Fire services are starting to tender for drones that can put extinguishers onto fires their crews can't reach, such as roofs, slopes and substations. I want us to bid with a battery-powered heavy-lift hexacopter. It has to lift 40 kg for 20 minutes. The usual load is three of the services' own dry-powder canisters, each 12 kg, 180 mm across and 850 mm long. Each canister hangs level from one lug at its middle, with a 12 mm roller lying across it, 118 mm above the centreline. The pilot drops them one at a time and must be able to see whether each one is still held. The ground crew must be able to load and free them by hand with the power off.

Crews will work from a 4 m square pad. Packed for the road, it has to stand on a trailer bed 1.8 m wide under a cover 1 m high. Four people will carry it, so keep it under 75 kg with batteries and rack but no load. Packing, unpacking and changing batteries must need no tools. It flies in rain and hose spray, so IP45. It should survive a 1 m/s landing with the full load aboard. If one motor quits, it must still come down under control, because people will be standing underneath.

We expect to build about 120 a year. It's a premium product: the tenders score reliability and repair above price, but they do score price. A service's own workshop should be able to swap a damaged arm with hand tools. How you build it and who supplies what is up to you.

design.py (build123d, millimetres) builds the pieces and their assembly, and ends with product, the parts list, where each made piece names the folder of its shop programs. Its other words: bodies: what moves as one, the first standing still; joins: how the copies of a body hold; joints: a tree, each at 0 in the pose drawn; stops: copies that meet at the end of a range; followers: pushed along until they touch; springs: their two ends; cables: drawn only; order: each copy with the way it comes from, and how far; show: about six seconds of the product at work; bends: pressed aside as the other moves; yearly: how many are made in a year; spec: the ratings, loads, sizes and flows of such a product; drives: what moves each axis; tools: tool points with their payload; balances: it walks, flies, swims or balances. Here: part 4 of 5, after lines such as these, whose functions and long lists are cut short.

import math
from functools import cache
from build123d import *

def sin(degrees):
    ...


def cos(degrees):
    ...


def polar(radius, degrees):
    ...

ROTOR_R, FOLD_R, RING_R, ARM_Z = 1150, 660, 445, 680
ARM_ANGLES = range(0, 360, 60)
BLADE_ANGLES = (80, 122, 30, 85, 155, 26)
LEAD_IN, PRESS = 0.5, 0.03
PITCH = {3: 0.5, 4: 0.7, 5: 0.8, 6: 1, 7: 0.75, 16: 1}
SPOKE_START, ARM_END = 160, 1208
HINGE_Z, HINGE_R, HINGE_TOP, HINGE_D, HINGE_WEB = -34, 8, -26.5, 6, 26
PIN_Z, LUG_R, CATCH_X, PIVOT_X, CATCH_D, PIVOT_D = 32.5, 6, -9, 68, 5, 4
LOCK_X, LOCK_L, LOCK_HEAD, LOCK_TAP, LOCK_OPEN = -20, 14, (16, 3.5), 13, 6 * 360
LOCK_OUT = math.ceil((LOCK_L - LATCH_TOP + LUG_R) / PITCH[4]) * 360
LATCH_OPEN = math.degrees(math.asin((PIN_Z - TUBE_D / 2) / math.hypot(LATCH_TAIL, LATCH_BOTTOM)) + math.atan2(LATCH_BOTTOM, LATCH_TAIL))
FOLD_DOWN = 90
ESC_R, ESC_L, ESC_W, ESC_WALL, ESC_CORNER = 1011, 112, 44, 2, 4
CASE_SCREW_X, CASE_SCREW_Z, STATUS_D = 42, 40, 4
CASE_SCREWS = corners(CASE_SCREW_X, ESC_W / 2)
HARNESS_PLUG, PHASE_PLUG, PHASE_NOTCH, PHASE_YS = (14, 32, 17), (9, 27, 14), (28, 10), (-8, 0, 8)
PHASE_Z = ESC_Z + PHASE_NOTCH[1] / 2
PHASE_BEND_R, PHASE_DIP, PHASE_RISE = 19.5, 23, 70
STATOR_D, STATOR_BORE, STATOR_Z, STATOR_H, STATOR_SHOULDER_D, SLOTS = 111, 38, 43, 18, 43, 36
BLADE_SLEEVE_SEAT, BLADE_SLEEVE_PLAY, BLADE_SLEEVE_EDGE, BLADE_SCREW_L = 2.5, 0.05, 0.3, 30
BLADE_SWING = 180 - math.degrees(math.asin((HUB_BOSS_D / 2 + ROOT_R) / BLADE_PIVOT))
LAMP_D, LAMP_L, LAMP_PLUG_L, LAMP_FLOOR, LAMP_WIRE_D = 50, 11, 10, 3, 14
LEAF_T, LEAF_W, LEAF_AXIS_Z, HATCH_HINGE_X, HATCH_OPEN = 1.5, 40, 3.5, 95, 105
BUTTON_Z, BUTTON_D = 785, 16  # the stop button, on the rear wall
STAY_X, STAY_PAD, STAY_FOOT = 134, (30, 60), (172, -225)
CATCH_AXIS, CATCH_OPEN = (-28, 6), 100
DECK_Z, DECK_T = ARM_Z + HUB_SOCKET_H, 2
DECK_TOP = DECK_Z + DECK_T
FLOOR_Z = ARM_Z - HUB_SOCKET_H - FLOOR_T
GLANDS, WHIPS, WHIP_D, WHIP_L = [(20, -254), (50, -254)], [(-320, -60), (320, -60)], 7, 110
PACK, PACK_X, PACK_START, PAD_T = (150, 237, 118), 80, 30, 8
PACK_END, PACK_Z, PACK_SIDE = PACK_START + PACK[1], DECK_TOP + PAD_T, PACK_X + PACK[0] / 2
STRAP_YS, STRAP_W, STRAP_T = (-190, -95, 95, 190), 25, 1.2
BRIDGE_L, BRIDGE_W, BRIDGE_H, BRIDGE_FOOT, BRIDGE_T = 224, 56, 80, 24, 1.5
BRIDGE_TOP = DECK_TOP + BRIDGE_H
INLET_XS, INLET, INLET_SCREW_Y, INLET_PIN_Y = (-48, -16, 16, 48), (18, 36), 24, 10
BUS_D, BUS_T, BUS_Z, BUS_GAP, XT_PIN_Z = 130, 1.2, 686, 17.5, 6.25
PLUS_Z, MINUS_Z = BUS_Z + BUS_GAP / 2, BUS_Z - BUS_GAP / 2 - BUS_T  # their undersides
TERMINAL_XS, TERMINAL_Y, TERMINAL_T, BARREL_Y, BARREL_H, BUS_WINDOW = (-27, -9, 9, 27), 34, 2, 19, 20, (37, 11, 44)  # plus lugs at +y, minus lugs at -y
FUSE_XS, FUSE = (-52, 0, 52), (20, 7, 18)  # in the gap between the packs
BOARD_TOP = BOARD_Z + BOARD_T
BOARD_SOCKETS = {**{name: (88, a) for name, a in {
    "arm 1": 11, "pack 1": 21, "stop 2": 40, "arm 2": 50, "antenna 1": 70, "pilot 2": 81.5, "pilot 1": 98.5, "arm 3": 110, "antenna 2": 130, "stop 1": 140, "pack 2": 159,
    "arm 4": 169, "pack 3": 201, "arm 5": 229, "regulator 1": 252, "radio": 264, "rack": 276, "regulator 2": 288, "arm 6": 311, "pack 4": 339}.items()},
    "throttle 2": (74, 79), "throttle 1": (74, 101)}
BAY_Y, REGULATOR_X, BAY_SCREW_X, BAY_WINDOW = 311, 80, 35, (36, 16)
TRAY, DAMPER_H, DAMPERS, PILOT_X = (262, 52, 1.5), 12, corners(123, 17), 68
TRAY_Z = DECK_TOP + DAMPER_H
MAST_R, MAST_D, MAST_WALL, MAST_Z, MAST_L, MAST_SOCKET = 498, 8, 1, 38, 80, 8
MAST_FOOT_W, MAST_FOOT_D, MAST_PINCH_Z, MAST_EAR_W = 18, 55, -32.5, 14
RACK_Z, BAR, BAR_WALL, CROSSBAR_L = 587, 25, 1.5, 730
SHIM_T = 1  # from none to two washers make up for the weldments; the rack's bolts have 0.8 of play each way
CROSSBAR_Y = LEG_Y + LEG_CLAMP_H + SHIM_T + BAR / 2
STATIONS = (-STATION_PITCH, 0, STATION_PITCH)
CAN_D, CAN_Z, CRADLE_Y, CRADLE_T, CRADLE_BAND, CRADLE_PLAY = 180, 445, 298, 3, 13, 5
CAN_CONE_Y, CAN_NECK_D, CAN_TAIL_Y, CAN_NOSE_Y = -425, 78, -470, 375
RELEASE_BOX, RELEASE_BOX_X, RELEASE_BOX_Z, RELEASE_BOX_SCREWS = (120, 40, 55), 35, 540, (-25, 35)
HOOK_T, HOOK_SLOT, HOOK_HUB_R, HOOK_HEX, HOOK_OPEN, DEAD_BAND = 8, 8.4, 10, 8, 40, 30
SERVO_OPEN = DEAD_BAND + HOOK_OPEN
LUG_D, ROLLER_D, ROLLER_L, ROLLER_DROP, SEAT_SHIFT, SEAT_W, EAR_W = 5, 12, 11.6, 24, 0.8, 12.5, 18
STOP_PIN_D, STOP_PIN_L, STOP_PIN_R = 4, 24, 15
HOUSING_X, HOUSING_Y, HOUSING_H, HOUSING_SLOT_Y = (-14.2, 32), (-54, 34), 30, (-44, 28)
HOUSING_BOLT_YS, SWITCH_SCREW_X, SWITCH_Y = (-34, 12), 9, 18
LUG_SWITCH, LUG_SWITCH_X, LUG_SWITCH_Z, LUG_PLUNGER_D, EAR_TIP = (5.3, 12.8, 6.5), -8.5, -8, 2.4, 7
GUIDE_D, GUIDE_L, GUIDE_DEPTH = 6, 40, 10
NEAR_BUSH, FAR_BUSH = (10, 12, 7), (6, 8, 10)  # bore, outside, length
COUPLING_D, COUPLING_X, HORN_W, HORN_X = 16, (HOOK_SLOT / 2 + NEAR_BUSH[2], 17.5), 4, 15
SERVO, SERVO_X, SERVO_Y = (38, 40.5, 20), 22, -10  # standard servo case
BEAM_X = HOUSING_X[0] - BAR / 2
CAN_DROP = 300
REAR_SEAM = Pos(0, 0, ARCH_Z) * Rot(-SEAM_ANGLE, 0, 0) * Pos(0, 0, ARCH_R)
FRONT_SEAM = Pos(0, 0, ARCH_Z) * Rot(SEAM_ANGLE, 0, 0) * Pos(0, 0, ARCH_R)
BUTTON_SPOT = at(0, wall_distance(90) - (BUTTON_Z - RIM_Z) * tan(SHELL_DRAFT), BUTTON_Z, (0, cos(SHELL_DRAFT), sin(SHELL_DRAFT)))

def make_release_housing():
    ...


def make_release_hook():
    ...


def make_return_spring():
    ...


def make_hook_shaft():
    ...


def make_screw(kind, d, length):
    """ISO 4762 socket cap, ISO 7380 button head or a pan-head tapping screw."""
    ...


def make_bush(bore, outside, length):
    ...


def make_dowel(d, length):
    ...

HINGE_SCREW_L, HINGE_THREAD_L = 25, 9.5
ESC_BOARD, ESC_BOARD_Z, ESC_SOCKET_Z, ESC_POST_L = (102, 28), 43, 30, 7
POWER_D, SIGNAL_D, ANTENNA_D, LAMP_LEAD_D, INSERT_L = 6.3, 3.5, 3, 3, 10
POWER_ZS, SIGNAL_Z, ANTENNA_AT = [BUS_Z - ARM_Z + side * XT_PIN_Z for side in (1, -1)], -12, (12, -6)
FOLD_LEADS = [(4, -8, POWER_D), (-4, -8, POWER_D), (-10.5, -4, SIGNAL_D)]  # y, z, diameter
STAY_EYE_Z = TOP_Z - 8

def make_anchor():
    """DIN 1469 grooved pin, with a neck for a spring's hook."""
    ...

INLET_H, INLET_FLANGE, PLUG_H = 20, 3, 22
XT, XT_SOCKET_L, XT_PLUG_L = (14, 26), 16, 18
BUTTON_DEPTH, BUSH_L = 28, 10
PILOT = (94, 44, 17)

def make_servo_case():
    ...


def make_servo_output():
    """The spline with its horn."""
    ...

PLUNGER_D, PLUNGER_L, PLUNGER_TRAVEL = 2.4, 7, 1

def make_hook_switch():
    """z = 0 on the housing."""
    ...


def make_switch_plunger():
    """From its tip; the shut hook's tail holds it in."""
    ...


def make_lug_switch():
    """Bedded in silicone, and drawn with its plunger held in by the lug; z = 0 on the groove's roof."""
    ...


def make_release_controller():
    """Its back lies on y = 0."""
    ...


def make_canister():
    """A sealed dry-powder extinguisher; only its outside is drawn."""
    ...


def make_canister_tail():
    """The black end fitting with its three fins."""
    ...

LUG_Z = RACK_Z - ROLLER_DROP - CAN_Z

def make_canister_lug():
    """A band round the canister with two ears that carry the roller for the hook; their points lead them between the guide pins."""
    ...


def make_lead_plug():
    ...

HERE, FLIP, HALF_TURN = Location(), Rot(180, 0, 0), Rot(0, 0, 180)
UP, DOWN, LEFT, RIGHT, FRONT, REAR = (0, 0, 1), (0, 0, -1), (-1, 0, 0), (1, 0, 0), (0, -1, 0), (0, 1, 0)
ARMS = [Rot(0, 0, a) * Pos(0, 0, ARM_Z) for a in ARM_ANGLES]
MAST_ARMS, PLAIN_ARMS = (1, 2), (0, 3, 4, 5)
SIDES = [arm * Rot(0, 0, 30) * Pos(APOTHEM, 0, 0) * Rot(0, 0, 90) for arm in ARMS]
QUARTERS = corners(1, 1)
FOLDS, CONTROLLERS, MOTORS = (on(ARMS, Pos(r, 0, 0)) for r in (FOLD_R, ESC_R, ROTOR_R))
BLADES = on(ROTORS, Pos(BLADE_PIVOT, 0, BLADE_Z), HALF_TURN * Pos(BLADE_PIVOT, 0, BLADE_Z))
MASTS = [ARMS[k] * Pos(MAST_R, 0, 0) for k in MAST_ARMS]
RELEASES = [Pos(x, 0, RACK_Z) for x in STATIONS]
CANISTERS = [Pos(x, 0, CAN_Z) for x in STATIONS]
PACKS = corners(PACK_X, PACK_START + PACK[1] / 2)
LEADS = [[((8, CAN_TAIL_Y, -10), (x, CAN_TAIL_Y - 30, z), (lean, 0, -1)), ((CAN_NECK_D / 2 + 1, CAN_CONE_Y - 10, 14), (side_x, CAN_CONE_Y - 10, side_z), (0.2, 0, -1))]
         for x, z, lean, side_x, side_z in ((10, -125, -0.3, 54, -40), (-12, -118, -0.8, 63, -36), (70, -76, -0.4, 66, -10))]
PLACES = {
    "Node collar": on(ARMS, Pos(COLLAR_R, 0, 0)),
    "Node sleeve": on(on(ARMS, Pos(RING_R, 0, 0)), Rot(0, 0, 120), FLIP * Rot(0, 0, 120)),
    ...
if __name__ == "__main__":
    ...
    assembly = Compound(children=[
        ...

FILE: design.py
        *[place * make_screw("ISO4762", 5, 20) for place in PLACES["Leg clamp screw"]],  # Leg clamp screw
        *[place * make_bush(5.3, 10, SHIM_T) for place in PLACES["Rack shim"]],  # Rack shim
        *[place * make_screw("ISO4762", 5, 12) for place in PLACES["Rack bolt"]],  # Rack bolt
        *[place * make_release_controller() for place in PLACES["Release controller"]],  # Release controller
        *[place * make_screw("ISO4762", 4, 10) for place in PLACES["Release controller screw"]],  # Release controller screw
        *[place * make_release_housing() for place in PLACES["Release housing"]],  # Release housing
        *[place * make_screw("ISO4762", 5, 10) for place in PLACES["Housing screw"]],  # Housing screw
        *[place * make_dowel(GUIDE_D, GUIDE_L) for place in PLACES["Guide pin"]],  # Guide pin
        *[place * make_dowel(STOP_PIN_D, STOP_PIN_L) for place in PLACES["Stop pin"]],  # Stop pin
        *[place * make_bush(NEAR_BUSH[0], NEAR_BUSH[1] + PRESS, NEAR_BUSH[2]) for place in PLACES["Near bush"]],  # Near bush
        *[place * make_bush(FAR_BUSH[0], FAR_BUSH[1] + PRESS, FAR_BUSH[2]) for place in PLACES["Far bush"]],  # Far bush
        *[place * make_release_hook() for place in PLACES["Release hook"]],  # Release hook
        *[place * make_hook_shaft() for place in PLACES["Hook shaft"]],  # Hook shaft
        *[place * make_anchor() for place in PLACES["Hook anchor"]],  # Hook anchor
        *[place * make_anchor() for place in PLACES["Housing anchor"]],  # Housing anchor
        *[place * make_return_spring() for place in PLACES["Return spring"]],  # Return spring
        *[place * make_servo_case() for place in PLACES["Servo case"]],  # Servo case
        *[place * make_servo_output() for place in PLACES["Servo output"]],  # Servo output
        *[place * make_screw("ISO4762", 3, 8) for place in PLACES["Servo screw"]],  # Servo screw
        *[place * make_hook_switch() for place in PLACES["Hook switch"]],  # Hook switch
        *[place * make_switch_plunger() for place in PLACES["Switch plunger"]],  # Switch plunger
        *[place * make_lug_switch() for place in PLACES["Lug switch"]],  # Lug switch
        *[place * make_screw("ISO4762", 3, 6) for place in PLACES["Switch screw"]],  # Switch screw
        *[place * make_canister() for place in PLACES["Canister"]],  # Canister
        *[place * make_canister_tail() for place in PLACES["Canister tail"]],  # Canister tail
        *[place * make_canister_lug() for place in PLACES["Canister lug"]],  # Canister lug
        *[place * make_dowel(LUG_D, 20) for place in PLACES["Lug pin"]],  # Lug pin
        *[place * make_bush(LUG_D + 0.05, ROLLER_D, ROLLER_L) for place in PLACES["Lug roller"]],  # Lug roller
        *[place * make_lead_plug() for place in PLACES["Lead plug"]],  # Lead plug
    ])


# ---------------------------------------------------------------- pieces

AL6061, AL7075, AL5052, STAINLESS = "aluminium 6061-T6", "aluminium 7075-T6", "aluminium 5052-H32", "stainless steel 304"
FRAME, BLACK, BLADE, SHELL, SHELL_PAINT = "#232a40 anodised", "black anodised", "#3d5488 plastic", "#f0402a plastic", "#f0402a paint"
MOTOR = "frameless outrunner motor 111 x 18, 36 slots and 42 poles, 90 rpm/V, 52 V, 3 kW, 6 kW peak"
SERVO_NAME = "waterproof standard servo 7.4 V, 35 kg cm, with horn"
SWITCH_NAME = "sealed microswitch with flange, 12 V 0.1 A"
HATCH_HINGE, HATCH_CATCH = "stainless hinge 40 x 52 with stop", "stainless snap-over draw catch with a spring loop"
CANISTER = "dry-powder fire extinguisher canister 12 kg"


def made(folder, material, finish, **more):
    return {"folder": folder, "material": material, "finish": finish, **more}


def bought(name, material=None, finish=None, grams=None, **more):
    return {"bought": name, **{key: value for key, value in (("material", material), ("finish", finish), ("grams", grams)) if value}, **more}


def bright(name):
    return bought(name, finish=STAINLESS)


def thread(d, start, end, male=False):
    return {"male": male, "d": d, "pitch": PITCH[d], "from": list(start), "to": list(end)}


RIVET = bought("blind rivet ISO 15983 4 x 8, stainless", STAINLESS, STAINLESS, 1, set=True)
ANCHOR = bought("grooved pin with a neck DIN 1469 3 x 16, stainless", STAINLESS, STAINLESS, 1)

PIECES = {
    "Node collar": made("node_collar", AL6061, FRAME),
    "Node sleeve": made("node_sleeve", AL6061, FRAME),
    "Ring tube": made("ring_tube", AL6061, FRAME),
    "Leg ring tube": made("leg_ring_tube", AL6061, FRAME),
    "Tee sleeve": made("tee_sleeve", AL6061, FRAME),
    "Leg socket": made("leg_socket", AL6061, FRAME),
    "Ring bolt": bright("ISO7380 M4x45"),
    "Ring nut": bought("ISO10511 M4"),
    "Spoke": made("spoke", AL6061, FRAME),
    "Mast spoke": made("mast_spoke", AL6061, FRAME),
    "Arm seal": made("arm_seal", "foam", "black rubber"),
    "Spoke insert": bought("split cable sealing insert 45, three holes in line", "rubber EPDM", "black rubber", 15),
    "Mast spoke insert": bought("split cable sealing insert 45, four holes", "rubber EPDM", "black rubber", 15),
    "Hub socket": made("hub_socket", AL6061, BLACK),
    "Hub rivet": RIVET,
    "Hub screw": bought("ISO7380 M5x8"),
    "Leg A": made("leg_a", AL6061, BLACK),
    "Leg B": made("leg_b", AL6061, BLACK),
    "Skid": made("skid", AL6061, FRAME),
    "Skid socket": made("skid_socket", AL6061, FRAME),
    "Skid cap": bought("tube end cap 45, push-on", "rubber EPDM", "black rubber", 12),
    "Skid buffer": bought("hollow rubber buffer 28 x 14 x 120 for a tube of 45", "rubber EPDM", "black rubber", 45),
    "Leg bolt": bright("ISO7380 M5x40"),
    "Leg nut": bought("ISO7040 M5"),
    "Fold root": made("fold_root", AL6061, FRAME),
    "Fold tip": made("fold_tip", AL6061, FRAME),
    "Root pinch screw": bright("ISO4762 M5x25"),
    "Tip pinch screw": bright("ISO4762 M5x25"),
    "Root rivet": RIVET,
    "Tip rivet": RIVET,
    "Hinge bush": bought("wrapped plain bush 6 x 8 x 12, steel lined with bronze and PTFE", "steel", "tin", 2),
    "Friction washer": bought("friction washer 6 x 16 x 1", "phenolic laminate", "black plastic", 0.3),
    "Hinge screw": bought("ISO 7379 shoulder screw 6 x 25 M5, class 12.9, zinc flake", "alloy steel 42CrMo4", "zinc steel", 9,
                          threads=[thread(5, (0, 0, -HINGE_SCREW_L), (0, 0, -HINGE_SCREW_L - HINGE_THREAD_L), male=True)]),
    "Hinge nut": bright("ISO7040 M5"),
    "Catch pin": bright("ISO2338 5x20"),
    "Latch pin": bright("ISO2338 4x20"),
    "Fold latch": made("fold_latch", AL7075, FRAME),
    "Latch spring": made("latch_spring", STAINLESS, STAINLESS),
    "Lock screw": bought("DIN 653 knurled screw M4 x 14 with a nylon locking patch", STAINLESS, "blackened steel", 6, threads=[thread(4, (0, 0, 0), (0, 0, -LOCK_L), male=True)]),
    "Fold liner": bought("rubber cable guide for a bore of 43, with a rounded mouth", "rubber EPDM", "black rubber", 5),
    "Arm insert": bought("split cable sealing insert 45, three holes", "rubber EPDM", "black rubber", 15),
    "Arm tube": made("arm_tube", AL6061, FRAME),
    "Drain gauze": bought("stainless woven gauze 9 x 9, 0.5 mm mesh", STAINLESS, STAINLESS, 0.1),
    "Controller saddle": made("controller_saddle", AL6061, BLACK),
    "Saddle screw": bright("ISO4762 M4x14"),
    "Saddle rivet": RIVET,
    "Controller floor": made("controller_floor", AL5052, BLACK),
    "Controller case": made("controller_case", AL6061, BLACK),
    "Controller board": bought("brushless speed controller board 14S 120 A, 200 A peak, sensorless, with two isolated throttle inputs, a gate-drive enable input and a 12 V lamp output",
                               "FR4", "green plastic", 70, threads=[thread(3, (x, y - math.copysign(ESC_WALL, y), CASE_SCREW_Z), (x, y - math.copysign(ESC_WALL + ESC_POST_L - 1, y), CASE_SCREW_Z))
                                                                    for x, y in CASE_SCREWS]),
    "Case screw": bright("ISO7380 M3x6"),
    "Status lens": bought("press-in light pipe for a hole of 4", "PC", "white plastic", 0.1),
    "Controller potting": bought("silicone potting compound, heat conducting", "silicone", "black rubber", 60),
    "Controller plug": bought("latching plug with two power poles 60 V 90 A, 180 A peak, and six signal poles", "PA6", "yellow plastic", 12),
    "Phase plug": bought("sealed latching three-pole plug 60 V 100 A, 200 A peak", "PA6", "black plastic", 10),
    "Controller screw": bought("ISO4762 M3x30"),
    "Motor mount": made("motor_mount", AL6061, BLACK),
    "Mount screw": bright("ISO4762 M5x16"),
    "Mount rivet": RIVET,
    "Motor base": made("motor_base", AL6061, BLACK),
    "Motor screw": bought("ISO4762 M5x12"),
    "Stator": bought(MOTOR, "electrical steel M270-35A", "copper", 500),
    "Bearing outer ring": bought("BEARING 6001"),
    "Bearing inner ring": bought("BEARING 6001"),
    "Preload spring": bought("wave spring 12.2 x 16.8, 2 free, 120 N at 1", "stainless spring steel 301", STAINLESS, 0.5),
    "Bell spacer": made("bell_spacer", AL6061, "aluminium"),
    "Motor bell": made("motor_bell", AL6061, FRAME),
    "Magnet ring": bought(MOTOR, "steel", "steel", 220),
    "Motor shaft": made("motor_shaft", "stainless steel 420", STAINLESS),
    "Shaft retainer": made("shaft_retainer", "stainless steel 303", STAINLESS),
    "Retainer screw": bought("ISO7380 M5x12"),
    "Blade hub": made("blade_hub", AL7075, BLACK),
    "Blade plate": made("blade_plate", AL7075, BLACK),
    "Propeller screw": bought("ISO7380 M4x40"),
    "Blade CW": made("blade_cw", "PA6-GF30", BLADE),
    "Blade CCW": made("blade_ccw", "PA6-GF30", BLADE),
    "Blade sleeve": made("blade_sleeve", "stainless steel 303", STAINLESS),
    "Lower blade washer": bought("PTFE washer 10 x 24 x 1", "PTFE", "black plastic", 1),
    "Upper blade washer": bought("PTFE washer 10 x 24 x 1", "PTFE", "black plastic", 1),
    "Blade screw": bought("flanged button head screw M6 x 30, ISO 7380-2, stainless", STAINLESS, STAINLESS, 8, threads=[thread(6, (0, 0, 0), (0, 0, -BLADE_SCREW_L), male=True)]),
    "Lamp holder": made("lamp_holder", AL6061, "aluminium"),
    "Lamp ring": bought("ORING 40x2"),
    "Lamp board": made("lamp_board", "FR4", "green plastic"),
    "Lamp potting": bought("silicone potting compound, for the lamp", "silicone", "black rubber", 14),
    "Lamp lens": made("lamp_lens", "PC", "#5fe8cc plastic"),
    "Floor pan": made("floor_pan", AL5052, BLACK),
    "Clinch nut": bought("CLINCH M3"),
    "Skirt seal": bought("self-adhesive foam tape 15 x 4", "foam", "black rubber", 15),
    "Standoff": bought("STANDOFF M3x6"),
    "Hub board": made("hub_board", "FR4", "green plastic"),
    "Board screw": bought("ISO7380 M3x6"),
    "Gland": bought("GLAND M12"),
    "Gland nut": bought("ISO4035 M12x1.5"),
    "Radio whip": bought("2.4 GHz whip aerial 110 with an M7 bulkhead bush", "TPE", "black rubber", 12, threads=[thread(WHIP_D, (0, 0, 0), (0, 0, -BUSH_L), male=True)]),
    "Whip nut": bought("panel nut M7 x 0.75", "brass", "nickel", 1, threads=[thread(WHIP_D, (0, 0, 0), (0, 0, 2))]),
    "Bus carrier": made("bus_carrier", "PA12", "black plastic"),
    "Plus bus": made("plus_bus", "copper", "tin"),
    "Minus bus": made("minus_bus", "copper", "tin"),
    "Terminal nut": bought("CLINCH M5"),
    "Battery lug": bought("90 degree crimp lug 16 mm2 for M5, sleeved", "copper", "tin", 9),
    "Terminal screw": bought("ISO4762 M5x8"),
    "Fuse": bought("blade fuse 80 V 5 A in a holder with a solder tab", "PA6", "black plastic", 4),
    "Bus screw": bought("TAPPING 2.9x9.5"),
    "Carrier screw": bought("ISO4762 M3x40"),
    "Arm socket": bought("two-pole power socket 60 V 90 A, 180 A peak, solder tabs", "brass", "yellow plastic", 12),
    "Arm plug": bought("two-pole power plug 60 V 90 A, 180 A peak", "PA6", "yellow plastic", 12),
    "Deck": made("deck", AL6061, BLACK),
    "Battery stop": made("battery_stop", "aluminium 6063-T6", BLACK),
    "Stop pad": bought("self-adhesive foam tape 15 x 2", "foam", "black rubber", 1),
    "Plug bridge": made("plug_bridge", AL5052, BLACK),
    "Bridge nut": bought("CLINCH M4"),
    "Bridge screw": bought("ISO7380 M4x8"),
    "Deck screw": bought("ISO7380 M4x10"),
    "Deck nut": bought("ISO10511 M4"),
    "Battery socket": bought("anti-spark panel socket 60 V 150 A, 300 A peak, with two signal poles", "PA6", "yellow plastic", 26,
                             threads=[thread(3, (0, y, 0), (0, y, -INLET_FLANGE - 2)) for y in (-INLET_SCREW_Y, INLET_SCREW_Y)]),
    "Socket screw": bought("ISO7380 M3x6"),
    "Battery plug": bought("anti-spark plug 60 V 150 A, 300 A peak, with two signal poles", "PA6", "yellow plastic", 24),
    "Safety button": bought("latching stop button 24 V 1 A, two positively opening contacts, IP65, M16 bush", "PA6", "red plastic", 18,
                            threads=[thread(BUTTON_D, (0, 0, 0), (0, 0, -BUSH_L), male=True)]),
    "Button nut": bought("panel nut M16 x 1", "PA6", "black plastic", 1, threads=[thread(BUTTON_D, (0, 0, 0), (0, 0, 4))]),
    "Battery pad": made("battery_pad", "foam", "black rubber"),
    "Battery": bought("lithium polymer battery 14S 51.8 V 32 Ah with handle, protection, current sensor, thermistor and isolated data output", "PC", "#40454c plastic", 8750),
    "Battery strap": bought("webbing strap 25 mm with cam buckle", "fabric", "black fabric", 35, flexible=True),
    "Regulator": bought("step-down regulator 60 V to 12 V 8 A", "aluminium", "aluminium", 70),
    "Radio": bought("2.4 GHz control and data radio with two serial ports, 12 V 5 W", "aluminium", "black paint", 65),
    "Bay nut": bought("CLINCH M3"),
    "Bay screw": bought("ISO7380 M3x6"),
    "Damper": bought("silicone gel bobbin mount 10 x 12, 1 N/mm, M3 stud and tapped hole", "silicone", "black rubber", 3,
                     threads=[thread(3, (0, 0, 0), (0, 0, -7), male=True), thread(3, (0, 0, DAMPER_H), (0, 0, DAMPER_H - 6))]),
    "Damper nut": bought("ISO10511 M3"),
    "Avionics tray": made("avionics_tray", AL7075, BLACK),
    "Tray screw": bought("ISO7380 M3x6"),
    "Flight controller": bought("flight controller with three inertial units and two barometers, 5 V 3 W", "ABS", "black plastic", 75),
    "Mast foot": made("mast_foot", "PA12", "black plastic"),
    "Mast screw": bought("ISO4762 M4x20"),
    "Mast nut": bought("ISO10511 M4"),
    "Mast bush": bought("nylon press-in cable bush 3.2 x 6 x 7", "PA6", "black plastic", 0.2),
    "Mast": made("mast", AL6061, BLACK),
    "Antenna": bought("satellite receiver with compass, 5 V 1 W, for a mast of 8", "ASA", "white plastic", 50),
    "Canopy": made("canopy", "ASA", SHELL),
    "Canopy screw": bright("ISO7380 M3x6"),
    "Hatch gasket": bought("self-adhesive rubber strip 23 x 3 with a bead", "rubber EPDM", "black rubber", 120),
    "Hatch": made("hatch", "ASA", SHELL),
    "Stay pad": bought("bond-on anchor pad 30 x 60", "ABS", "black plastic", 5),
    "Hinge fixed leaf": bought(HATCH_HINGE, STAINLESS, SHELL_PAINT, 9),
    "Hinge moving leaf": bought(HATCH_HINGE, STAINLESS, SHELL_PAINT, 12),
    "Catch base": bought(HATCH_CATCH, STAINLESS, "chrome", 8),
    "Catch lever": bought(HATCH_CATCH, STAINLESS, "chrome", 12),
    "Catch loop": bought(HATCH_CATCH, "stainless spring steel 301", "chrome", 2, flexible=True),
    "Catch keeper": bought("keeper for a draw latch", STAINLESS, "chrome", 5),
    "Fitting screw": bought("ISO7380 M3x10"),
    "Fitting nut": bought("ISO10511 M3"),
    "Hatch screw": bought("ISO7380 M3x10"),
    "Hatch nut": bought("ISO10511 M3"),
    "Crossbar": made("crossbar", AL6061, BLACK),
    "Release beam": made("release_beam", AL6061, BLACK),
    "Cradle": made("cradle", AL5052, BLACK),
    "Cradle trim": bought("sponge edge trim with a lip, for plate of 3", "foam", "black rubber", 4),
    "Cradle arm": made("cradle_arm", AL5052, BLACK),
    "Leg clamp": made("leg_clamp", AL6061, BLACK),
    "Leg clamp screw": bright("ISO4762 M5x20"),
    "Rack shim": bought("ISO7089 M5"),
    "Rack bolt": bought("ISO4762 M5x12"),
    "Release controller": bought("three-channel payload release controller 60 V with a 7.4 V 12 A servo supply, six switch inputs and two isolated serial ports", "aluminium", "black paint", 200,
                                 threads=[thread(4, (x, 0, RACK_Z), (x, -12, RACK_Z)) for x in RELEASE_BOX_SCREWS]),
    "Release controller screw": bought("ISO4762 M4x10"),
    "Release housing": made("release_housing", AL6061, BLACK),
    "Housing screw": bought("ISO4762 M5x10"),
    "Guide pin": bought("ISO2338 6x40"),
    "Stop pin": bought("ISO2338 4x24"),
    "Near bush": bought("sintered bronze bush 10 x 12 x 7", "sintered bronze", "bronze", 2),
    "Far bush": bought("sintered bronze bush 6 x 8 x 10", "sintered bronze", "bronze", 2),
    "Release hook": made("release_hook", STAINLESS, STAINLESS),
    "Hook shaft": made("hook_shaft", "stainless steel 303", STAINLESS),
    "Hook anchor": ANCHOR,
    "Housing anchor": ANCHOR,
    "Return spring": made("return_spring", STAINLESS, STAINLESS),
    "Servo case": bought(SERVO_NAME, "aluminium", "black paint", 68),
    "Servo output": bought(SERVO_NAME, "steel", "steel", 5),
    "Servo screw": bought("ISO4762 M3x8"),
    "Hook switch": bought(SWITCH_NAME, "PBT-GF30", "black plastic", 3),
    "Switch plunger": bought(SWITCH_NAME, "acetal (POM)", "red plastic", 0.1),
    "Lug switch": bought("sealed long-stroke microswitch 13 x 5 x 7 with lead, 3.5 mm travel, 12 V 0.1 A", "PBT-GF30", "black plastic", 1),
    "Switch screw": bought("ISO4762 M3x6"),
    "Canister": bought(CANISTER, "HDPE", "#e8323c paint", 11400, prop=True),
    "Canister tail": bought(CANISTER, "ABS", "black plastic", 400, prop=True),
    "Canister lug": bought(CANISTER, "steel", "black paint", 200, prop=True),
    "Lug pin": bought("stainless pin of the canister's lug, 5 x 20", STAINLESS, STAINLESS, 3, prop=True),
    "Lug roller": bought("roller of the canister's lug 5 x 12, stainless, lined with PTFE", STAINLESS, STAINLESS, 8, prop=True),
    "Lead plug": bought("plug of the canister's lead", "PVC", "black plastic", 4, prop=True),
}


# ---------------------------------------------------------------- bodies, joins and joints

def every(*pieces):
    return [f"{piece}-{n + 1}" for piece in pieces for n in range(len(PLACES[piece]))]


def share(k, of, *pieces):
    """The copies that belong to the k-th of several like places."""
    return [copy for piece in pieces for copy in every(piece)[k * len(PLACES[piece]) // of:(k + 1) * len(PLACES[piece]) // of]]


def point(frame, *xyz):
    return [round(v, 3) for v in (frame * Pos(*xyz)).position]


def heading(frame, *xyz):
    return [round(v, 6) + 0.0 for v in ((frame * Pos(*xyz)).position - frame.position).normalized()]


def joined(how, pieces, others):
    """Each copy of a piece with the copy of the other that it belongs to."""
    first, second = every(pieces), every(others)
    return [[copy, second[n * len(second) // len(first)], how] for n, copy in enumerate(first)]


def on_skids(how, piece):
    return [[copy, "Skid-1" if x > 0 else "Skid-2", how] for copy, (x, y) in zip(every(piece), QUARTERS)]


def spoke(k):
    return f"Mast spoke-{MAST_ARMS.index(k) + 1}" if k in MAST_ARMS else f"Spoke-{PLAIN_ARMS.index(k) + 1}"


def blade_copy(n):
    return f"Blade {'CCW' if n // 2 % 2 else 'CW'}-{n // 4 * 2 + n % 2 + 1}"


SIDE_TUBES = ["Leg ring tube-1", "Ring tube-1", "Leg ring tube-2", "Leg ring tube-3", "Ring tube-2", "Leg ring tube-4"]
LEGS = ["Leg A-1", "Leg B-1", "Leg A-2", "Leg B-2"]
ARM_PIECES = ["Fold tip", "Tip pinch screw", "Tip rivet", "Hinge bush", "Latch pin", "Latch spring", "Arm tube", "Drain gauze", "Arm insert", "Controller saddle", "Saddle screw", "Saddle rivet",
              "Controller floor", "Controller case", "Controller board", "Case screw", "Status lens", "Controller potting", "Controller plug", "Phase plug", "Controller screw",
              "Motor mount", "Mount screw", "Mount rivet", "Motor base", "Motor screw", "Stator", "Bearing outer ring", "Lamp holder", "Lamp ring", "Lamp board", "Lamp potting", "Lamp lens"]
ROTOR_PIECES = ["Bearing inner ring", "Preload spring", "Bell spacer", "Motor bell", "Magnet ring", "Motor shaft", "Shaft retainer", "Retainer screw", "Blade hub", "Blade plate",
                "Propeller screw", "Blade sleeve", "Lower blade washer", "Upper blade washer", "Blade screw"]

BODIES = {
    "frame": ["Deck-1"],
    **{f"arm {k + 1}": share(k, 6, *ARM_PIECES) for k in range(6)},
    **{f"latch {k + 1}": share(k, 6, "Fold latch") for k in range(6)},
    **{f"lock {k + 1}": share(k, 6, "Lock screw") for k in range(6)},
    **{f"rotor {k + 1}": share(k, 6, *ROTOR_PIECES) for k in range(6)},
    **{f"blade {n + 1}": [blade_copy(n)] for n in range(12)},
    "hatch": every("Hatch", "Stay pad", "Hinge moving leaf", "Catch keeper", "Hatch screw", "Hatch nut"),
    "catch": every("Catch lever", "Catch loop"),
    **{f"hook {j + 1}": share(j, 3, "Release hook", "Hook shaft", "Hook anchor") for j in range(3)},
    **{f"horn {j + 1}": share(j, 3, "Servo output") for j in range(3)},
    **{f"plunger {j + 1}": share(j, 3, "Switch plunger") for j in range(3)},
    **{f"canister {j + 1}": share(j, 3, "Canister", "Canister tail", "Canister lug", "Lug pin", "Lead plug") for j in range(3)},
    **{f"roller {j + 1}": share(j, 3, "Lug roller") for j in range(3)},
}

# Screws in tapped holes are set with thread-locking compound, and the fittings on canopy and hatch are bedded in sealant; neither is listed
# Cross bolts through ring tubes and legs carry in shear; their locknuts are only drawn snug.
JOINS = [
    # TIG welds; each tee sleeve with its leg socket is then hardened back to T6, and bored
    *joined("weld", "Node sleeve", "Node collar"), *joined("weld", "Leg socket", "Tee sleeve"), *joined("weld", "Cradle arm", "Crossbar"), *joined("weld", "Cradle arm", "Cradle"),
    *on_skids("weld", "Skid socket"),
    *[[beam, bar, "weld"] for beam in every("Release beam") for bar in every("Crossbar")],
    # epoxy in ring, hub and folds, retaining compound in the motors, and potting
    *[[f"Node sleeve-{2 * k + 1 + n}", SIDE_TUBES[k - n], "glue"] for k in range(6) for n in (0, 1)],
    *joined("glue", "Tee sleeve", "Leg ring tube"), *joined("glue", "Fold tip", "Arm tube"), *joined("glue", "Drain gauze", "Arm tube"),
    *[[sleeve, spoke(k), "glue"] for k in range(6) for sleeve in share(k, 6, "Node collar", "Hub socket", "Fold root")],
    *joined("glue", "Stator", "Motor base"), *joined("glue", "Magnet ring", "Motor bell"),
    *joined("glue", "Controller potting", "Controller case"), *joined("glue", "Controller potting", "Controller board"), *joined("glue", "Lamp potting", "Lamp holder"),
    *joined("glue", "Lamp board", "Lamp holder"), *joined("glue", "Lamp lens", "Lamp holder"),
    *joined("glue", "Mast", "Mast foot"), *joined("glue", "Antenna", "Mast"), *joined("glue", "Stay pad", "Hatch"), *joined("glue", "Lug switch", "Release housing"), *on_skids("glue", "Skid buffer"),
    # self-adhesive
    *joined("glue", "Battery pad", "Deck"), *joined("glue", "Stop pad", "Battery stop"), *joined("glue", "Hatch gasket", "Canopy"), *joined("glue", "Flight controller", "Avionics tray"),
    *joined("glue", "Skirt seal", "Floor pan"), *joined("glue", "Cradle trim", "Cradle"),
    # stretched on, pinched and pressed
    *[[f"Arm seal-{k + 1}", spoke(k), "press"] for k in range(6)], *joined("press", "Lamp ring", "Lamp holder"), *joined("press", "Lamp ring", "Arm tube"),
    *joined("press", "Spoke insert", "Spoke"), *joined("press", "Mast spoke insert", "Mast spoke"), *joined("press", "Arm insert", "Arm tube"),
    *[[f"Fold liner-{k + 1}", spoke(k), "press"] for k in range(6)],
    *[[f"Fold root-{k + 1}", spoke(k), "clamp"] for k in range(6)],
    *[[clamp, leg, "clamp"] for clamp, leg in zip(every("Leg clamp"), LEGS)],
    *joined("clamp", "Fold tip", "Arm tube"), *joined("clamp", "Controller saddle", "Arm tube"), *joined("clamp", "Motor mount", "Arm tube"), *joined("clamp", "Mast foot", "Mast spoke"),
    *joined("press", "Hinge bush", "Fold tip"), *joined("press", "Latch pin", "Fold tip"), *joined("press", "Catch pin", "Fold root"),
    *joined("press", "Bearing outer ring", "Motor base"), *joined("press", "Motor shaft", "Motor bell"), *joined("press", "Guide pin", "Release housing"),
    *joined("press", "Bearing inner ring", "Motor shaft"),  # a push fit, on which the wave spring can shift the upper ring
    *joined("press", "Near bush", "Release housing"), *joined("press", "Far bush", "Release housing"), *joined("press", "Lug pin", "Canister lug"),
    *joined("press", "Clinch nut", "Floor pan"), *joined("press", "Bay nut", "Deck"), *joined("press", "Standoff", "Floor pan"),
    *on_skids("press", "Skid cap"), *joined("press", "Status lens", "Controller case"), *joined("press", "Mast bush", "Mast foot"),
    *joined("press", "Bridge nut", "Deck"), *[[nut, ("Plus bus-1", "Minus bus-1")[n // 4], "press"] for n, nut in enumerate(every("Terminal nut"))],
    *joined("press", "Stop pin", "Release housing"), *joined("press", "Housing anchor", "Release housing"), *joined("press", "Hook anchor", "Release hook"),
    # blind rivets
    *[[rivet, spoke(k), "stake"] for k in range(6) for rivet in share(k, 6, "Hub rivet", "Root rivet")],
    *[join for rivets in ("Tip rivet", "Saddle rivet", "Mount rivet") for join in joined("stake", rivets, "Arm tube")],
    *joined("press", "Arm plug", "Arm socket"), *joined("press", "Battery plug", "Battery socket"),  # plugs are held by their sprung contacts and latches
    *joined("press", "Controller plug", "Controller board"), *joined("press", "Phase plug", "Controller board"),
    *joined("solder", "Arm socket", "Plus bus"), *joined("solder", "Arm socket", "Minus bus"), *joined("solder", "Fuse", "Plus bus"),
    *joined("tie", "Battery strap", "Deck"),  # drawn tight by cam buckles
    *[[f"Battery strap-{s + 1}", f"Battery-{b + 1}", "tie"] for s, y in enumerate(STRAP_YS) for b, pack in enumerate(PACKS) if y * pack[1] > 0],
]


def hinge(name, base, moves, frame, xyz, axis, **more):
    return {"name": name, "type": "hinge", "on": base, "moves": moves, "at": point(frame, *xyz), "axis": heading(frame, *axis), **more}


def blades_across(k):
    """How far a rotor turns to lay its blades across the arm."""
    return (ARM_ANGLES[k] - BLADE_ANGLES[k]) % 180 - 90


def blades_inward(k):
    """The swings that then lay both blades along the arm."""
    hub = (BLADE_ANGLES[k] - ARM_ANGLES[k] + blades_across(k)) % 360
    return {f"blade {2 * k + 1}": 180 - hub, f"blade {2 * k + 2}": hub - 180}

JOINTS = [
    *[hinge(f"fold {k + 1}", "frame", f"arm {k + 1}", FOLDS[k], (0, 0, HINGE_Z), REAR, range=[0, FOLD_DOWN], holds_by=share(k, 6, "Fold latch", "Catch pin"),
            after={f"lock {k + 1}": LOCK_OPEN, f"latch {k + 1}": LATCH_OPEN, f"rotor {k + 1}": blades_across(k), **blades_inward(k)}) for k in range(6)],
    *[hinge(f"latch {k + 1}", f"arm {k + 1}", f"latch {k + 1}", FOLDS[k], (PIVOT_X, 0, PIN_Z), REAR, range=[0, LATCH_OPEN], after={f"lock {k + 1}": LOCK_OPEN}) for k in range(6)],
    *[{"name": f"lock {k + 1}", "type": "screw", "on": f"arm {k + 1}", "moves": f"lock {k + 1}", "at": point(FOLDS[k], PIVOT_X + LOCK_X, 0, PIN_Z), "axis": list(UP), "pitch": PITCH[4],
       "range": [0, LOCK_OUT], "comes_out": True} for k in range(6)],
    *[hinge(f"rotor {k + 1}", f"arm {k + 1}", f"rotor {k + 1}", MOTORS[k], (0, 0, STATOR_Z + STATOR_H / 2), UP) for k in range(6)],
    *[hinge(f"blade {n + 1}", f"rotor {n // 2 + 1}", f"blade {n + 1}", BLADES[n], (0, 0, 0), UP, range=[-BLADE_SWING, BLADE_SWING],
            holds_by=[f"Upper blade washer-{n + 1}", blade_copy(n)]) for n in range(12)],
    hinge("catch", "frame", "catch", FRONT_SEAM, (0, *CATCH_AXIS), RIGHT, range=[0, CATCH_OPEN], holds_by=["Catch loop-1", "Catch keeper-1"]),
    hinge("hatch", "frame", "hatch", REAR_SEAM, (0, 0, LEAF_AXIS_Z), LEFT, range=[0, HATCH_OPEN], after={"catch": CATCH_OPEN}, holds_by="hand"),
    *[hinge(f"release {j + 1}", "frame", f"horn {j + 1}", RELEASES[j], (HORN_X, 0, 0), LEFT, range=[0, SERVO_OPEN]) for j in range(3)],
    *[hinge(f"hook {j + 1}", "frame", f"hook {j + 1}", RELEASES[j], (0, 0, 0), LEFT, range=[0, HOOK_OPEN]) for j in range(3)],
    *[{"name": f"switch {j + 1}", "type": "slide", "on": "frame", "moves": f"plunger {j + 1}", "at": point(RELEASES[j], 0, SWITCH_Y, HOUSING_H / 2), "axis": list(DOWN),
       "range": [0, PLUNGER_TRAVEL]} for j in range(3)],
    *[{"name": f"drop {j + 1}", "type": "slide", "on": "frame", "moves": f"canister {j + 1}", "at": point(CANISTERS[j], 0, 0, LUG_Z), "axis": list(DOWN), "range": [0, CAN_DROP],
       "comes_out": True, "loose": True, "after": {f"release {j + 1}": SERVO_OPEN, f"hook {j + 1}": HOOK_OPEN}} for j in range(3)],
    *[hinge(f"roller {j + 1}", f"canister {j + 1}", f"roller {j + 1}", CANISTERS[j], (0, 0, LUG_Z), LEFT) for j in range(3)],
]

STOPS = [
    *[{"joint": f"fold {k + 1}", "at": angle, "between": share(k, 6, "Fold tip", "Fold root")} for k in range(6) for angle in (0, FOLD_DOWN)],
    *[{"joint": f"latch {k + 1}", "at": angle, "between": share(k, 6, "Fold latch", other)} for k in range(6) for angle, other in ((0, "Catch pin"), (LATCH_OPEN, "Arm tube"))],
    *[{"joint": f"blade {n + 1}", "at": side * BLADE_SWING, "between": [blade_copy(n), f"Blade hub-{n // 2 + 1}"]} for n in range(12) for side in (-1, 1)],
    {"joint": "catch", "at": 0, "between": ["Catch loop-1", "Catch keeper-1"]}, {"joint": "catch", "at": CATCH_OPEN, "between": ["Catch lever-1", "Catch base-1"]},
    # the two stay cords come taut at the same angle as the hinges' heels, and take a push on the open hatch
    {"joint": "hatch", "at": 0, "between": ["Hatch-1", "Hatch gasket-1"]}, {"joint": "hatch", "at": HATCH_OPEN, "between": ["Hinge moving leaf-1", "Hinge fixed leaf-1"]},
    *[{"joint": f"hook {j + 1}", "at": angle, "between": share(j, 3, "Release hook", "Stop pin")} for j in range(3) for angle in (0, HOOK_OPEN)],
    *[{"joint": f"drop {j + 1}", "at": 0, "between": [f"Canister-{j + 1}", f"Cradle trim-{j + 1}"]} for j in range(3)],
]


# ---------------------------------------------------------------- cables

# Supply rails
#   51.8 V, 295 A in loaded hover, 800 A peak: four packs in parallel, each by its own anti-spark plug (300 A peak) and two 16 mm2 wires, whose lugs are screwed to the bus plates.
#     Each pack has its own protection, and sends its current, cell voltages and temperature through the same plug and the hub board to both flight controllers.
#   12 V, 8 A twice: two regulators, each behind a 5 A fuse on the plus plate, joined by diodes on the hub board. Radio, converters and stop circuits have a fuse each.
#   5 V, 1 A twice: two converters on the hub board, one for each flight controller; each satellite receiver has a fuse of its own.
#   7.4 V, 12 A: the release controller, behind the third 5 A fuse on the plus plate; three stalled servos take 10.5 A.
# Motors 1 to 6: 49 A in hover, 133 A peak, at 85% efficiency. Two 8 mm2 wires with a 180 A plug at each end run through spoke, fold and arm to the controller;
#   three 8 mm2 wires with a 200 A plug take 160 A on to the stator. There is no brake and no encoder. The controller makes the lamp's 12 V.
#   Each arm has a four-core cable of its own: a throttle line from each flight controller, the enable line and their return, each line behind its own resistor on the hub board.
#   A fault in one arm's cable thus costs that motor only. The controller follows flight controller 1, and 2 when those pulses fail.
# Receivers, radio and release controller have a line each to each flight controller that they serve; a lead joins the two flight controllers. Two coaxial leads reach the whips under the floor.
# Servos, hook switches and lug switches 1 to 3: a lead each to the release controller.
# The stop button cuts the drives: its two contacts, each with its own supply and cable, feed the six enable lines through diodes, and without that 12 V a controller's gates are dead.
#   One broken circuit stops nothing in flight, and each flight controller tests one before take-off. The battery plugs cut the supply.

def run(body, frame, *spots):
    """Points (x, y, z, heading) of a cable in a frame."""
    return [[body, point(frame, *spot[:3]), heading(frame, *spot[3])] for spot in spots]


def cable(d, colour, *runs):
    return {"d": d, "finish": f"{colour} rubber", "through": [spot for part in runs for spot in part]}


PLUG_Z, LOW_Z = BOARD_TOP + 26, FLOOR_Z + 6  # where cables come in over the board's sockets, and where they lie on the floor


def into_board(socket, lead=14):
    r, angle = BOARD_SOCKETS[socket]
    return run("frame", Rot(0, 0, angle), *[(r + x, 0, PLUG_Z, LEFT) for x in sorted({lead, 14}, reverse=True)], (r, 0, PLUG_Z - 14, DOWN), (r, 0, BOARD_TOP + 4, DOWN))


def backward(spots):
    return [[body, place, [0.0 - c for c in way]] for body, place, way in spots[::-1]]


def arm_cables(k):
    arm, frame, plug_r, plug_z = f"arm {k + 1}", ARMS[k], BUS_D / 2 + XT_SOCKET_L + XT_PLUG_L, ESC_SOCKET_Z - HARNESS_PLUG[2]

    def through_fold(y, z):
        """The waves in the spoke hold 60 of slack, of which folding takes up 45. A stiff braided sleeve from the arm's insert guides the leads back in; it isn't drawn"""
        waves = [(FOLD_R - 45 - 50 * n, y, (-12, 14)[n % 2], RIGHT) for n in range(8, -1, -1)]
        return [*run("frame", frame, *waves, (FOLD_R - 12, y, z, RIGHT)), *run(arm, frame, (FOLD_R + 0.5, y, z, RIGHT), (FOLD_R + 30, y, z, RIGHT))]

    def up_to_plug(x, y, z):
        return run(arm, frame, (x - plug_z + z, y, z, RIGHT), (x, y, plug_z, UP))

    def out_of_hub(z):
        return run("frame", frame, (SPOKE_START, 0, z, RIGHT), (SPOKE_START + INSERT_L, 0, z, RIGHT))

    def to_stator(y):
        """A phase wire dips clear of the base's rim, and rises through the window."""
        start = ESC_R + ESC_L / 2 + PHASE_PLUG[2]
        x, z = start + 2 * PHASE_BEND_R * sin(PHASE_DIP), PHASE_Z + PHASE_BEND_R * (2 * cos(PHASE_DIP) - 1)
        return run(arm, frame, (start, y, PHASE_Z, RIGHT), *[(x + PHASE_BEND_R * sin(a), y, z - PHASE_BEND_R * cos(a), (cos(a), 0, sin(a))) for a in (-PHASE_DIP, 0, PHASE_RISE / 2, PHASE_RISE)])

    *powers, (signal_y, signal_z, _) = FOLD_LEADS
    return [
        *[cable(POWER_D, colour, run("frame", frame, (plug_r, 0, hub_z, RIGHT)), out_of_hub(hub_z), through_fold(y, z), up_to_plug(ESC_R - 9, 0.8 * y, z))
          for (y, z, _), hub_z, colour in zip(powers, POWER_ZS, ("red", "black"))],
        cable(SIGNAL_D, "grey", backward(into_board(arm)), out_of_hub(SIGNAL_Z), through_fold(signal_y, signal_z), run(arm, frame, (ESC_R - 40, signal_y, signal_z, RIGHT)),
              up_to_plug(ESC_R + 4, -4, signal_z)),
        cable(LAMP_LEAD_D, "black", run(arm, frame, (ESC_R + 11, 0, plug_z, DOWN), (ESC_R + 11 + plug_z, 0, 0, RIGHT), (ARM_END + LAMP_FLOOR, 0, 0, RIGHT))),
        *[cable(POWER_D, "black", to_stator(y)) for y in PHASE_YS],
    ]


def battery_cables(n):
    (pack_x, pack_y), slot = PACKS[n], (3, 0, 1, 2)[n]
    x, side, out, top = INLET_XS[slot], math.copysign(1, pack_y), math.copysign(1, pack_x), PACK_Z + PACK[2]
    plug_top, socket_bottom = BRIDGE_TOP - BRIDGE_T + 6 + PLUG_H, BRIDGE_TOP - BRIDGE_T + 6 - INLET_H
    leads = []
    for pole, d, colour in ((1, 8, "red"), (0, 3, "grey"), (-1, 8, "black")):
        start, end = (out * (abs(x) + 32 + 7 * pole * side), side * (62 - 7 * pole * side), top), (x, pole * INLET_PIN_Y)
        crest = ((start[0] + end[0]) / 2, (start[1] + end[1]) / 2, top + math.dist(start[:2], end) / 2, (end[0] - start[0], end[1] - start[1], 0))
        leads.append(cable(d, colour, run("frame", HERE, (*start, UP), crest, (*end, top, DOWN), (*end, plug_top, DOWN))))
        if pole:
            barrel = (TERMINAL_XS[slot], pole * BARREL_Y, (PLUS_Z if pole > 0 else MINUS_Z) + BUS_T + BARREL_H, DOWN)
            leads.append(cable(d, colour, run("frame", HERE, (*end, socket_bottom, DOWN), barrel)))
        else:
            z = DECK_TOP + 22 + abs(x) / 3
            leads.append(cable(d, colour, run("frame", HERE, (*end, socket_bottom, DOWN), (x + out * 14, 0, z, (out, 0, 0)), (out * 84, side * 16, DECK_TOP + 6, (0, side, -1.5))),
                               into_board(f"pack {n + 1}")[1:]))
    return leads


def from_front_bay(x, z):
    return run("frame", HERE, (x, -BAY_Y, DECK_TOP, DOWN), (x, -BAY_Y, z + 12, DOWN), (x, 12 - BAY_Y, z, REAR))


def from_rear_bay(x, y, z):
    return run("frame", HERE, (x, y, TRAY_Z - 2, DOWN), (x, y, z + 16, DOWN), (x, y - 16, z, FRONT))


def from_rack(x, y):
    return run("frame", HERE, (x, y, RELEASE_BOX_Z + RELEASE_BOX[2], UP), (x, y, PLUG_Z - 16, UP), (x, y + 16, PLUG_Z, REAR))


def to_fuse(x):
    z = DECK_Z - 5
    return run("frame", HERE, (0.6 * x, -140, z, REAR), (x, -45, z, REAR), (x, -FUSE[1] / 2, z, REAR))


def to_minus_plate(angle):
    return run("frame", Rot(0, 0, angle), *[(BUS_D / 2 + x, 0, MINUS_Z + BUS_T / 2, LEFT) for x in (70, 0)])


def bay_cables(n, side):
    x, pilot_x, pilot_z = side * REGULATOR_X, side * (PILOT_X - PILOT[0] / 2), TRAY_Z + TRAY[2] + 12
    whip_x, whip_y = WHIPS[n - 1]
    mast_y, button_y = MAST_FOOT_D / 2, BUTTON_SPOT.position.Y - BUTTON_DEPTH
    return [
        cable(2.5, "red", from_front_bay(x + side * 6, DECK_Z - 12), to_fuse(FUSE_XS[side + 1])),
        cable(2.5, "black", from_front_bay(x - side * 6, MINUS_Z), to_minus_plate(270 + 12 * side)),
        cable(4, "grey", from_front_bay(x, PLUG_Z), into_board(f"regulator {n}", 60)),
        cable(2.5, "black", from_front_bay(side * 8, LOW_Z), run("frame", HERE, (side * 4, -220, LOW_Z, REAR), (side * 62, -112, LOW_Z, (side, 0.7, 0)), (side * 200, whip_y, LOW_Z, (side, 0, 0)),
                                                                 (whip_x - side * 12, whip_y, FLOOR_Z + BUSH_L + 12, (side, 0, 0)), (whip_x, whip_y, FLOOR_Z + BUSH_L, DOWN))),
        *[cable(4, "grey", run("frame", HERE, (pilot_x, y, pilot_z, (-side, 0, 0))), from_rear_bay(side * 7, y, z), into_board(f"{socket} {n}", 60))
          for socket, y, z in (("pilot", BAY_Y - 4, PLUG_Z), ("throttle", BAY_Y + 4, PLUG_Z - 8))],
        cable(2.5, "grey", run("frame", HERE, (side * 3, button_y, BUTTON_Z - 1.5, FRONT), (side * 14, BAY_Y, BUTTON_Z - 25, DOWN)), from_rear_bay(side * 14, BAY_Y, LOW_Z),
              run("frame", HERE, (side * 30, 150, LOW_Z, FRONT), (side * 85, 105, LOW_Z, (side, -0.6, 0))), into_board(f"stop {n}")),
        cable(ANTENNA_D, "black", run("frame", ARMS[MAST_ARMS[n - 1]], (MAST_R, 0, MAST_Z + MAST_L, DOWN), (MAST_R, 0, MAST_Z + 2, DOWN), (MAST_R, 10, MAST_Z - 8, REAR),
                                      (MAST_R, mast_y + 13, 12, DOWN), (MAST_R, mast_y + 1, 0, FRONT), (MAST_R, 21, 0, FRONT), (MAST_R - 10, ANTENNA_AT[0] - 1, 0, LEFT),
                                      *[(SPOKE_START + x, *ANTENNA_AT, LEFT) for x in (INSERT_L + 30, 0)]), into_board(f"antenna {n}")),
    ]


def release_cables(j):
    box_x, box_y, z = RELEASE_BOX_X + 36 * (j - 1), -CROSSBAR_Y - BAR / 2, RELEASE_BOX_Z + 16
    servo_x, servo_y = STATIONS[j] + SERVO_X + SERVO[0] - 6, SERVO_Y - SERVO[1] / 2
    switch_z = RACK_Z + HOUSING_H / 2 + 5
    lug_x, lug_z = STATIONS[j] + LUG_SWITCH_X, RACK_Z + LUG_SWITCH_Z - 3.5
    return [
        cable(3, "black", run("frame", HERE, (servo_x, servo_y, RACK_Z, FRONT), (servo_x, -100, z, FRONT), (box_x + 6, box_y + 10, z, FRONT), (box_x + 6, box_y, z, FRONT))),
        cable(2.5, "black", run("frame", HERE, (STATIONS[j], SWITCH_Y + 8, switch_z, REAR), (STATIONS[j] - 13, SWITCH_Y + 21, switch_z, LEFT), (STATIONS[j] + BEAM_X, SWITCH_Y + 8, switch_z, FRONT),
                                (STATIONS[j] + BEAM_X, -50, switch_z, FRONT), (STATIONS[j] + 4, -95, RACK_Z, (0, -1, -1.5)), (STATIONS[j] + 4, -135, z - 5, FRONT),
                                (box_x - 6, box_y + 20, z - 5, FRONT), (box_x - 6, box_y, z - 5, FRONT))),
        cable(2, "black", run("frame", HERE, (lug_x, -LUG_SWITCH[1] / 2, lug_z, FRONT), (lug_x, HOUSING_Y[0], lug_z, FRONT), (lug_x, -135, z - 10, FRONT),
                              (box_x - 14, box_y + 20, z - 10, FRONT), (box_x - 14, box_y, z - 10, FRONT))),
        *[cable(4, "black", run(f"canister {j + 1}", CANISTERS[j], (*root, way), *bends, (*end, tail)))
          for (root, end, tail), way, bends in zip(LEADS[j], (FRONT, RIGHT), ([(16 + LEADS[j][0][1][0] / 2, CAN_TAIL_Y - 26, -36, (0.3, 0, -1))], []))],
        # the canister's own wire over its cone
        cable(3, "black", run(f"canister {j + 1}", CANISTERS[j] * Rot(0, 20, 0), (0, CAN_CONE_Y - 2, CAN_NECK_D / 2 + 4, (0, 1, 0.4)), (0, -CRADLE_Y - 26, CAN_D / 2 - 3.5, (0, 1, 0.45)),
                              (0, -CRADLE_Y - 8, CAN_D / 2 + 1, (0, 1, 0.1)))),
    ]


def stay(side):
    """A cord of 795 from the hatch to a knot under the deck; it lies beside the batteries while the hatch is shut."""
    x, z = side * STAY_FOOT[0], DECK_TOP + 8
    return cable(2.5, "black", run("hatch", HERE, (side * (STAY_X + 3), 0, STAY_EYE_Z, (side, 0, -0.4))),
                 run("frame", HERE, (x, 30, 850, (0, 1, -0.6)), (x, 240, z + 35, DOWN), (x, 195, z, FRONT), (x, STAY_FOOT[1] + 10, z, FRONT), (x, STAY_FOOT[1], DECK_Z - 2, DOWN)))


CABLES = [
    *[c for k in range(6) for c in arm_cables(k)],
    *[c for n in range(4) for c in battery_cables(n)],
    *bay_cables(1, -1), *bay_cables(2, 1),
    cable(4, "grey", from_front_bay(0, PLUG_Z), into_board("radio", 60)),
    cable(3, "grey", run("frame", HERE, *[(side * (PILOT_X - PILOT[0] / 2), BAY_Y - 15, TRAY_Z + TRAY[2] + 8, RIGHT) for side in (-1, 1)])),
    cable(4.5, "black", from_rack(*GLANDS[0]), into_board("rack", 60)),
    # the rack's supply, 2 x 0.75 mm2: the gland seals on its round sheath, which ends above the floor
    cable(5, "black", run("frame", HERE, *[(*GLANDS[1], z, UP) for z in (RELEASE_BOX_Z + RELEASE_BOX[2], FLOOR_Z + 8)])),
    cable(1.8, "red", from_rack(GLANDS[1][0] - 0.9, GLANDS[1][1]), to_fuse(FUSE_XS[1])),
    cable(1.8, "black", from_rack(GLANDS[1][0] + 0.9, GLANDS[1][1]), to_minus_plate(270)),
    *[c for j in range(3) for c in release_cables(j)],
    stay(-1), stay(1),
]


# ---------------------------------------------------------------- order of assembly

def put(copies, way=UP, travel=40, frame=HERE, **more):
    return {"put": [copies] if isinstance(copies, str) else copies, "from": heading(frame, *way), "travel": travel, **more}


def drive(copies, travel=30):
    """Screws, nuts and pins go in along their own axes, one step for each direction."""
    steps = {}
    for copy in copies:
        piece, _, n = copy.rpartition("-")
        steps.setdefault(tuple(heading(PLACES[piece][int(n) - 1], *UP)), []).append(copy)
    return [put(group, way, travel) for way, group in steps.items()]


def group(name, first, *steps):
    return {"group": name, "steps": [{"put": [first] if isinstance(first, str) else first}, *steps]}


def node(k):
    sleeves = [put(f"Node sleeve-{2 * k + 1 + n}", RIGHT, 40, PLACES["Node sleeve"][2 * k + n]) for n in (0, 1)]
    return group(f"node {k + 1}", f"Node collar-{k + 1}", *sleeves)


def ring_half(name, k, legs):
    """The node on the x axis, its two slanted tubes with their tees, and the nodes at their ends."""
    steps = []
    for side, far, way, n in ((k, (k + 1) % 6, RIGHT, legs[0]), (k - 1, (k - 1) % 6, LEFT, legs[1])):
        steps += [put(SIDE_TUBES[side], way, 60, SIDES[side]), put(f"@tee {n}", way, 230, SIDES[side]), put(f"@node {far + 1}", way, 60, SIDES[side])]
    return group(name, f"@node {k + 1}", *steps)


def outer_arm(k):
    def own(*pieces):
        return share(k, 6, *pieces)

    arm, n = ARMS[k], k + 1
    lower, upper = zip(own("Bearing outer ring"), own("Bearing inner ring"))
    return [
        group(f"bell {n}", own("Motor bell"), put(own("Motor shaft"), UP, 65), put(own("Magnet ring"), DOWN, 30), put(own("Bell spacer"), DOWN, 45), put(own("Preload spring"), DOWN, 45)),
        # a tube anvil reaches the upper inner ring through the empty lower seat; the lower bearing follows under a flat punch on both its rings,
        # with the base screwed to the nest and an anvil on the shaft's head
        group(f"motor {n}", own("Motor base"), put(list(upper), UP, 15), put(own("Stator"), UP, 35),
              put(f"@bell {n}", UP, 45), put(list(lower), DOWN, 20), *drive(own("Shaft retainer"), 15), *drive(own("Retainer screw"))),
        group(f"controller {n}", own("Controller case"), *drive(own("Status lens"), 8), put(own("Controller board"), DOWN, 25), *drive(own("Case screw"), 10),
              {"put": own("Controller potting"), "in_place": "poured"}, put(own("Controller floor"), DOWN, 10), *drive(own("Controller plug", "Phase plug"), 12)),
        group(f"lamp {n}", own("Lamp holder"), put(own("Lamp ring"), LEFT, 10, arm), put(own("Lamp board"), RIGHT, 15, arm), {"put": own("Lamp potting"), "in_place": "poured"},
              put(own("Lamp lens"), RIGHT, 15, arm)),
        # saddle and mount go on the bare tube; the harness is then drawn in, and its plug up through the slot to meet the controller
        group(f"arm {n}", own("Fold tip"), *drive(own("Hinge bush"), 15), put(own("Latch spring"), UP, 15), put(own("Fold latch"), UP, 20), *drive(own("Latch pin")),
              put(own("Arm tube"), RIGHT, 90, arm), put(own("Drain gauze"), RIGHT, 30, arm), put(own("Controller saddle"), RIGHT, 240, arm), put(own("Motor mount"), RIGHT, 100, arm),
              *drive(own("Tip rivet", "Saddle rivet", "Mount rivet"), 12), *drive(own("Tip pinch screw", "Saddle screw", "Mount screw")), put(own("Arm insert"), LEFT, 15, arm),
              put(f"@lamp {n}", RIGHT, 15, arm), put(f"@motor {n}", UP, 10), *drive(own("Motor screw"), 15), put(f"@controller {n}", UP, 25), *drive(own("Controller screw"), 35)),
        put(own("Fold root"), RIGHT, 60, arm), *drive(own("Root rivet"), 12), *drive(own("Root pinch screw")), put(own("Fold liner"), RIGHT, 15, arm), put(f"@arm {n}", RIGHT, 30, arm),
        put(own("Friction washer"), DOWN, 40), *drive(own("Hinge screw"), 40), *drive(own("Hinge nut"), 12), *drive(own("Catch pin")), *drive(own("Lock screw"), 20),
    ]


def propeller(k):
    def own(*pieces):
        return share(k, 6, *pieces)

    return [group(f"propeller {k + 1}", own("Blade hub"), put(own("Blade sleeve")), put(own("Lower blade washer")), put([blade_copy(2 * k), blade_copy(2 * k + 1)]),
                  put(own("Upper blade washer")), put(own("Blade plate")), *drive(own("Blade screw"))),
            put(f"@propeller {k + 1}", UP, 20), *drive(own("Propeller screw"), 45)]


def release(j):
    def own(*pieces):
        return share(j, 3, *pieces)

    return [group(f"release {j + 1}", own("Release housing"), *drive(own("Near bush", "Far bush", "Guide pin", "Housing anchor")), put(own("Release hook"), DOWN, 50),
                  put(own("Hook shaft"), RIGHT, 50), *drive(own("Stop pin", "Hook anchor")), put(own("Return spring"), UP, 15),
                  put(own("Servo case", "Servo output"), RIGHT, 25), *drive(own("Servo screw"), 12), put(own("Hook switch", "Switch plunger"), UP, 10), put(own("Lug switch"), DOWN, 10), *drive(own("Switch screw"), 12)),
            put(f"@release {j + 1}", RIGHT, 20), *drive(own("Housing screw"), 40)]


ORDER = [
    *[node(k) for k in range(6)],
    *[group(f"tee {n}", f"Tee sleeve-{n}", put(f"Leg socket-{n}", DOWN, 20)) for n in (1, 2, 3, 4)],
    ring_half("right half", 0, (1, 4)), ring_half("left half", 3, (3, 2)),
    {"put": ["@right half"]}, put(every("Ring tube"), LEFT, 60), put("@left half", LEFT, 60), *drive(every("Ring bolt"), 50), *drive(every("Ring nut"), 12),
    *[step for k in range(6) for step in (put(spoke(k), RIGHT, 320, ARMS[k]), put(f"Arm seal-{k + 1}", LEFT, 250, ARMS[k]), put(f"Hub socket-{k + 1}", LEFT, 125, ARMS[k]))],
    *drive(every("Hub rivet"), 12),
    group("plus plate", "Plus bus-1", *drive(share(0, 2, "Terminal nut"), 5)), group("minus plate", "Minus bus-1", *drive(share(1, 2, "Terminal nut"), 5)),
    group("bus", "@plus plate", *drive(every("Arm socket"), 15), put("@minus plate", DOWN), put(every("Fuse"), UP, 10),
          *[put(copy, RIGHT, 40, place) for copy, place in zip(every("Bus carrier"), PLACES["Bus carrier"])], *drive(every("Bus screw"), 12)),
    group("floor", "Floor pan-1", *drive(every("Clinch nut"), 5), put(every("Standoff"), DOWN, 10), put(every("Gland", "Radio whip"), DOWN, 15), put(every("Gland nut", "Whip nut"), UP, 12),
          put("Skirt seal-1", UP, 10)),
    put("@floor", DOWN, 80), *drive(share(0, 2, "Hub screw"), 12),
    group("bridge", "Plug bridge-1", put(every("Battery socket"), DOWN, 12), *drive(every("Socket screw"), 10)),
    group("deck", "Deck-1", *drive(every("Bay nut", "Bridge nut"), 5), put(every("Battery stop")), *drive(every("Deck screw"), 15), *drive(every("Deck nut"), 10), put(every("Battery pad", "Stop pad")),
          put(every("Regulator", "Radio")), *drive(every("Bay screw"), 12), put(every("Damper"), UP, 12), *drive(every("Damper nut"), 10), put("Avionics tray-1"),
          *drive(every("Tray screw"), 10), put(every("Flight controller"))),
    put("@deck", UP, 40), *drive(share(1, 2, "Hub screw"), 12),
    group("right skid", "Skid-1", put(["Skid socket-1", "Skid socket-4"]), *drive(["Skid cap-1", "Skid cap-4"]), put(["Skid buffer-1", "Skid buffer-4"], DOWN, 15)),
    group("left skid", "Skid-2", put(["Skid socket-2", "Skid socket-3"]), *drive(["Skid cap-2", "Skid cap-3"]), put(["Skid buffer-2", "Skid buffer-3"], DOWN, 15)),
    group("rack", "Crossbar-1", put(every("Release beam"), REAR, 20), put("Crossbar-2", REAR, 20), put(share(0, 2, "Cradle arm"), FRONT, 20), put(share(1, 2, "Cradle arm"), REAR, 20),
          put("Cradle-1", FRONT, 20), put("Cradle-2", REAR, 20), put(every("Cradle trim"), DOWN, 30),
          put("Release controller-1", FRONT, 15), *drive(every("Release controller screw"), 40)),
    # the rack's bolts stay slack until the legs are home in the ring; they are then shimmed and tightened, and the clamps last
    group("undercarriage", "@rack", *[step for j in range(3) for step in release(j)], put(every("Rack shim"), UP, 20), put(every("Leg clamp"), UP, 40), *drive(every("Rack bolt"), 45),
          put(LEGS, DOWN, 220), put("@right skid", DOWN, 60), put("@left skid", DOWN, 60)),
    put("@undercarriage", DOWN, 80), *drive(every("Leg bolt"), 45), *drive(every("Leg nut"), 12), *drive(every("Leg clamp screw"), 25),
    *[put(f"Mast foot-{n + 1}", RIGHT, 180, frame) for n, frame in enumerate(MASTS)], *drive(every("Mast screw"), 25), *drive(every("Mast nut"), 10),
    *drive(every("Mast bush"), 10), put(every("Mast"), UP, 20), put(every("Antenna"), UP, 15),
    *[step for k in range(6) for step in outer_arm(k)],
    # once the arms' plugs are through the spokes, the split inserts are laid round the leads and pushed home from the deck's empty well
    *[{"put": [copy], "path": [[*polar(-80, ARM_ANGLES[k]), 0], [0, 0, 60]]} for copy, k in zip(every("Spoke insert", "Mast spoke insert"), (*PLAIN_ARMS, *MAST_ARMS))],
    put("Hub board-1", UP, 60), *drive(every("Board screw"), 10), put("@bus", UP, 60), *drive(every("Carrier screw"), 45),
    # with the bridge off, every plug is pushed home through the deck's well
    *[{"put": [copy], "path": [[*polar(10, a), 0], [0, 0, 60]]} for copy, a in zip(every("Arm plug"), ARM_ANGLES)],
    put(every("Battery lug"), UP, 40), put("@bridge", UP, 20), *drive(every("Bridge screw", "Terminal screw"), 12),
    put(every("Battery"), UP, 140), {"put": every("Battery strap"), "in_place": "threaded"}, *drive(every("Battery plug"), 15),
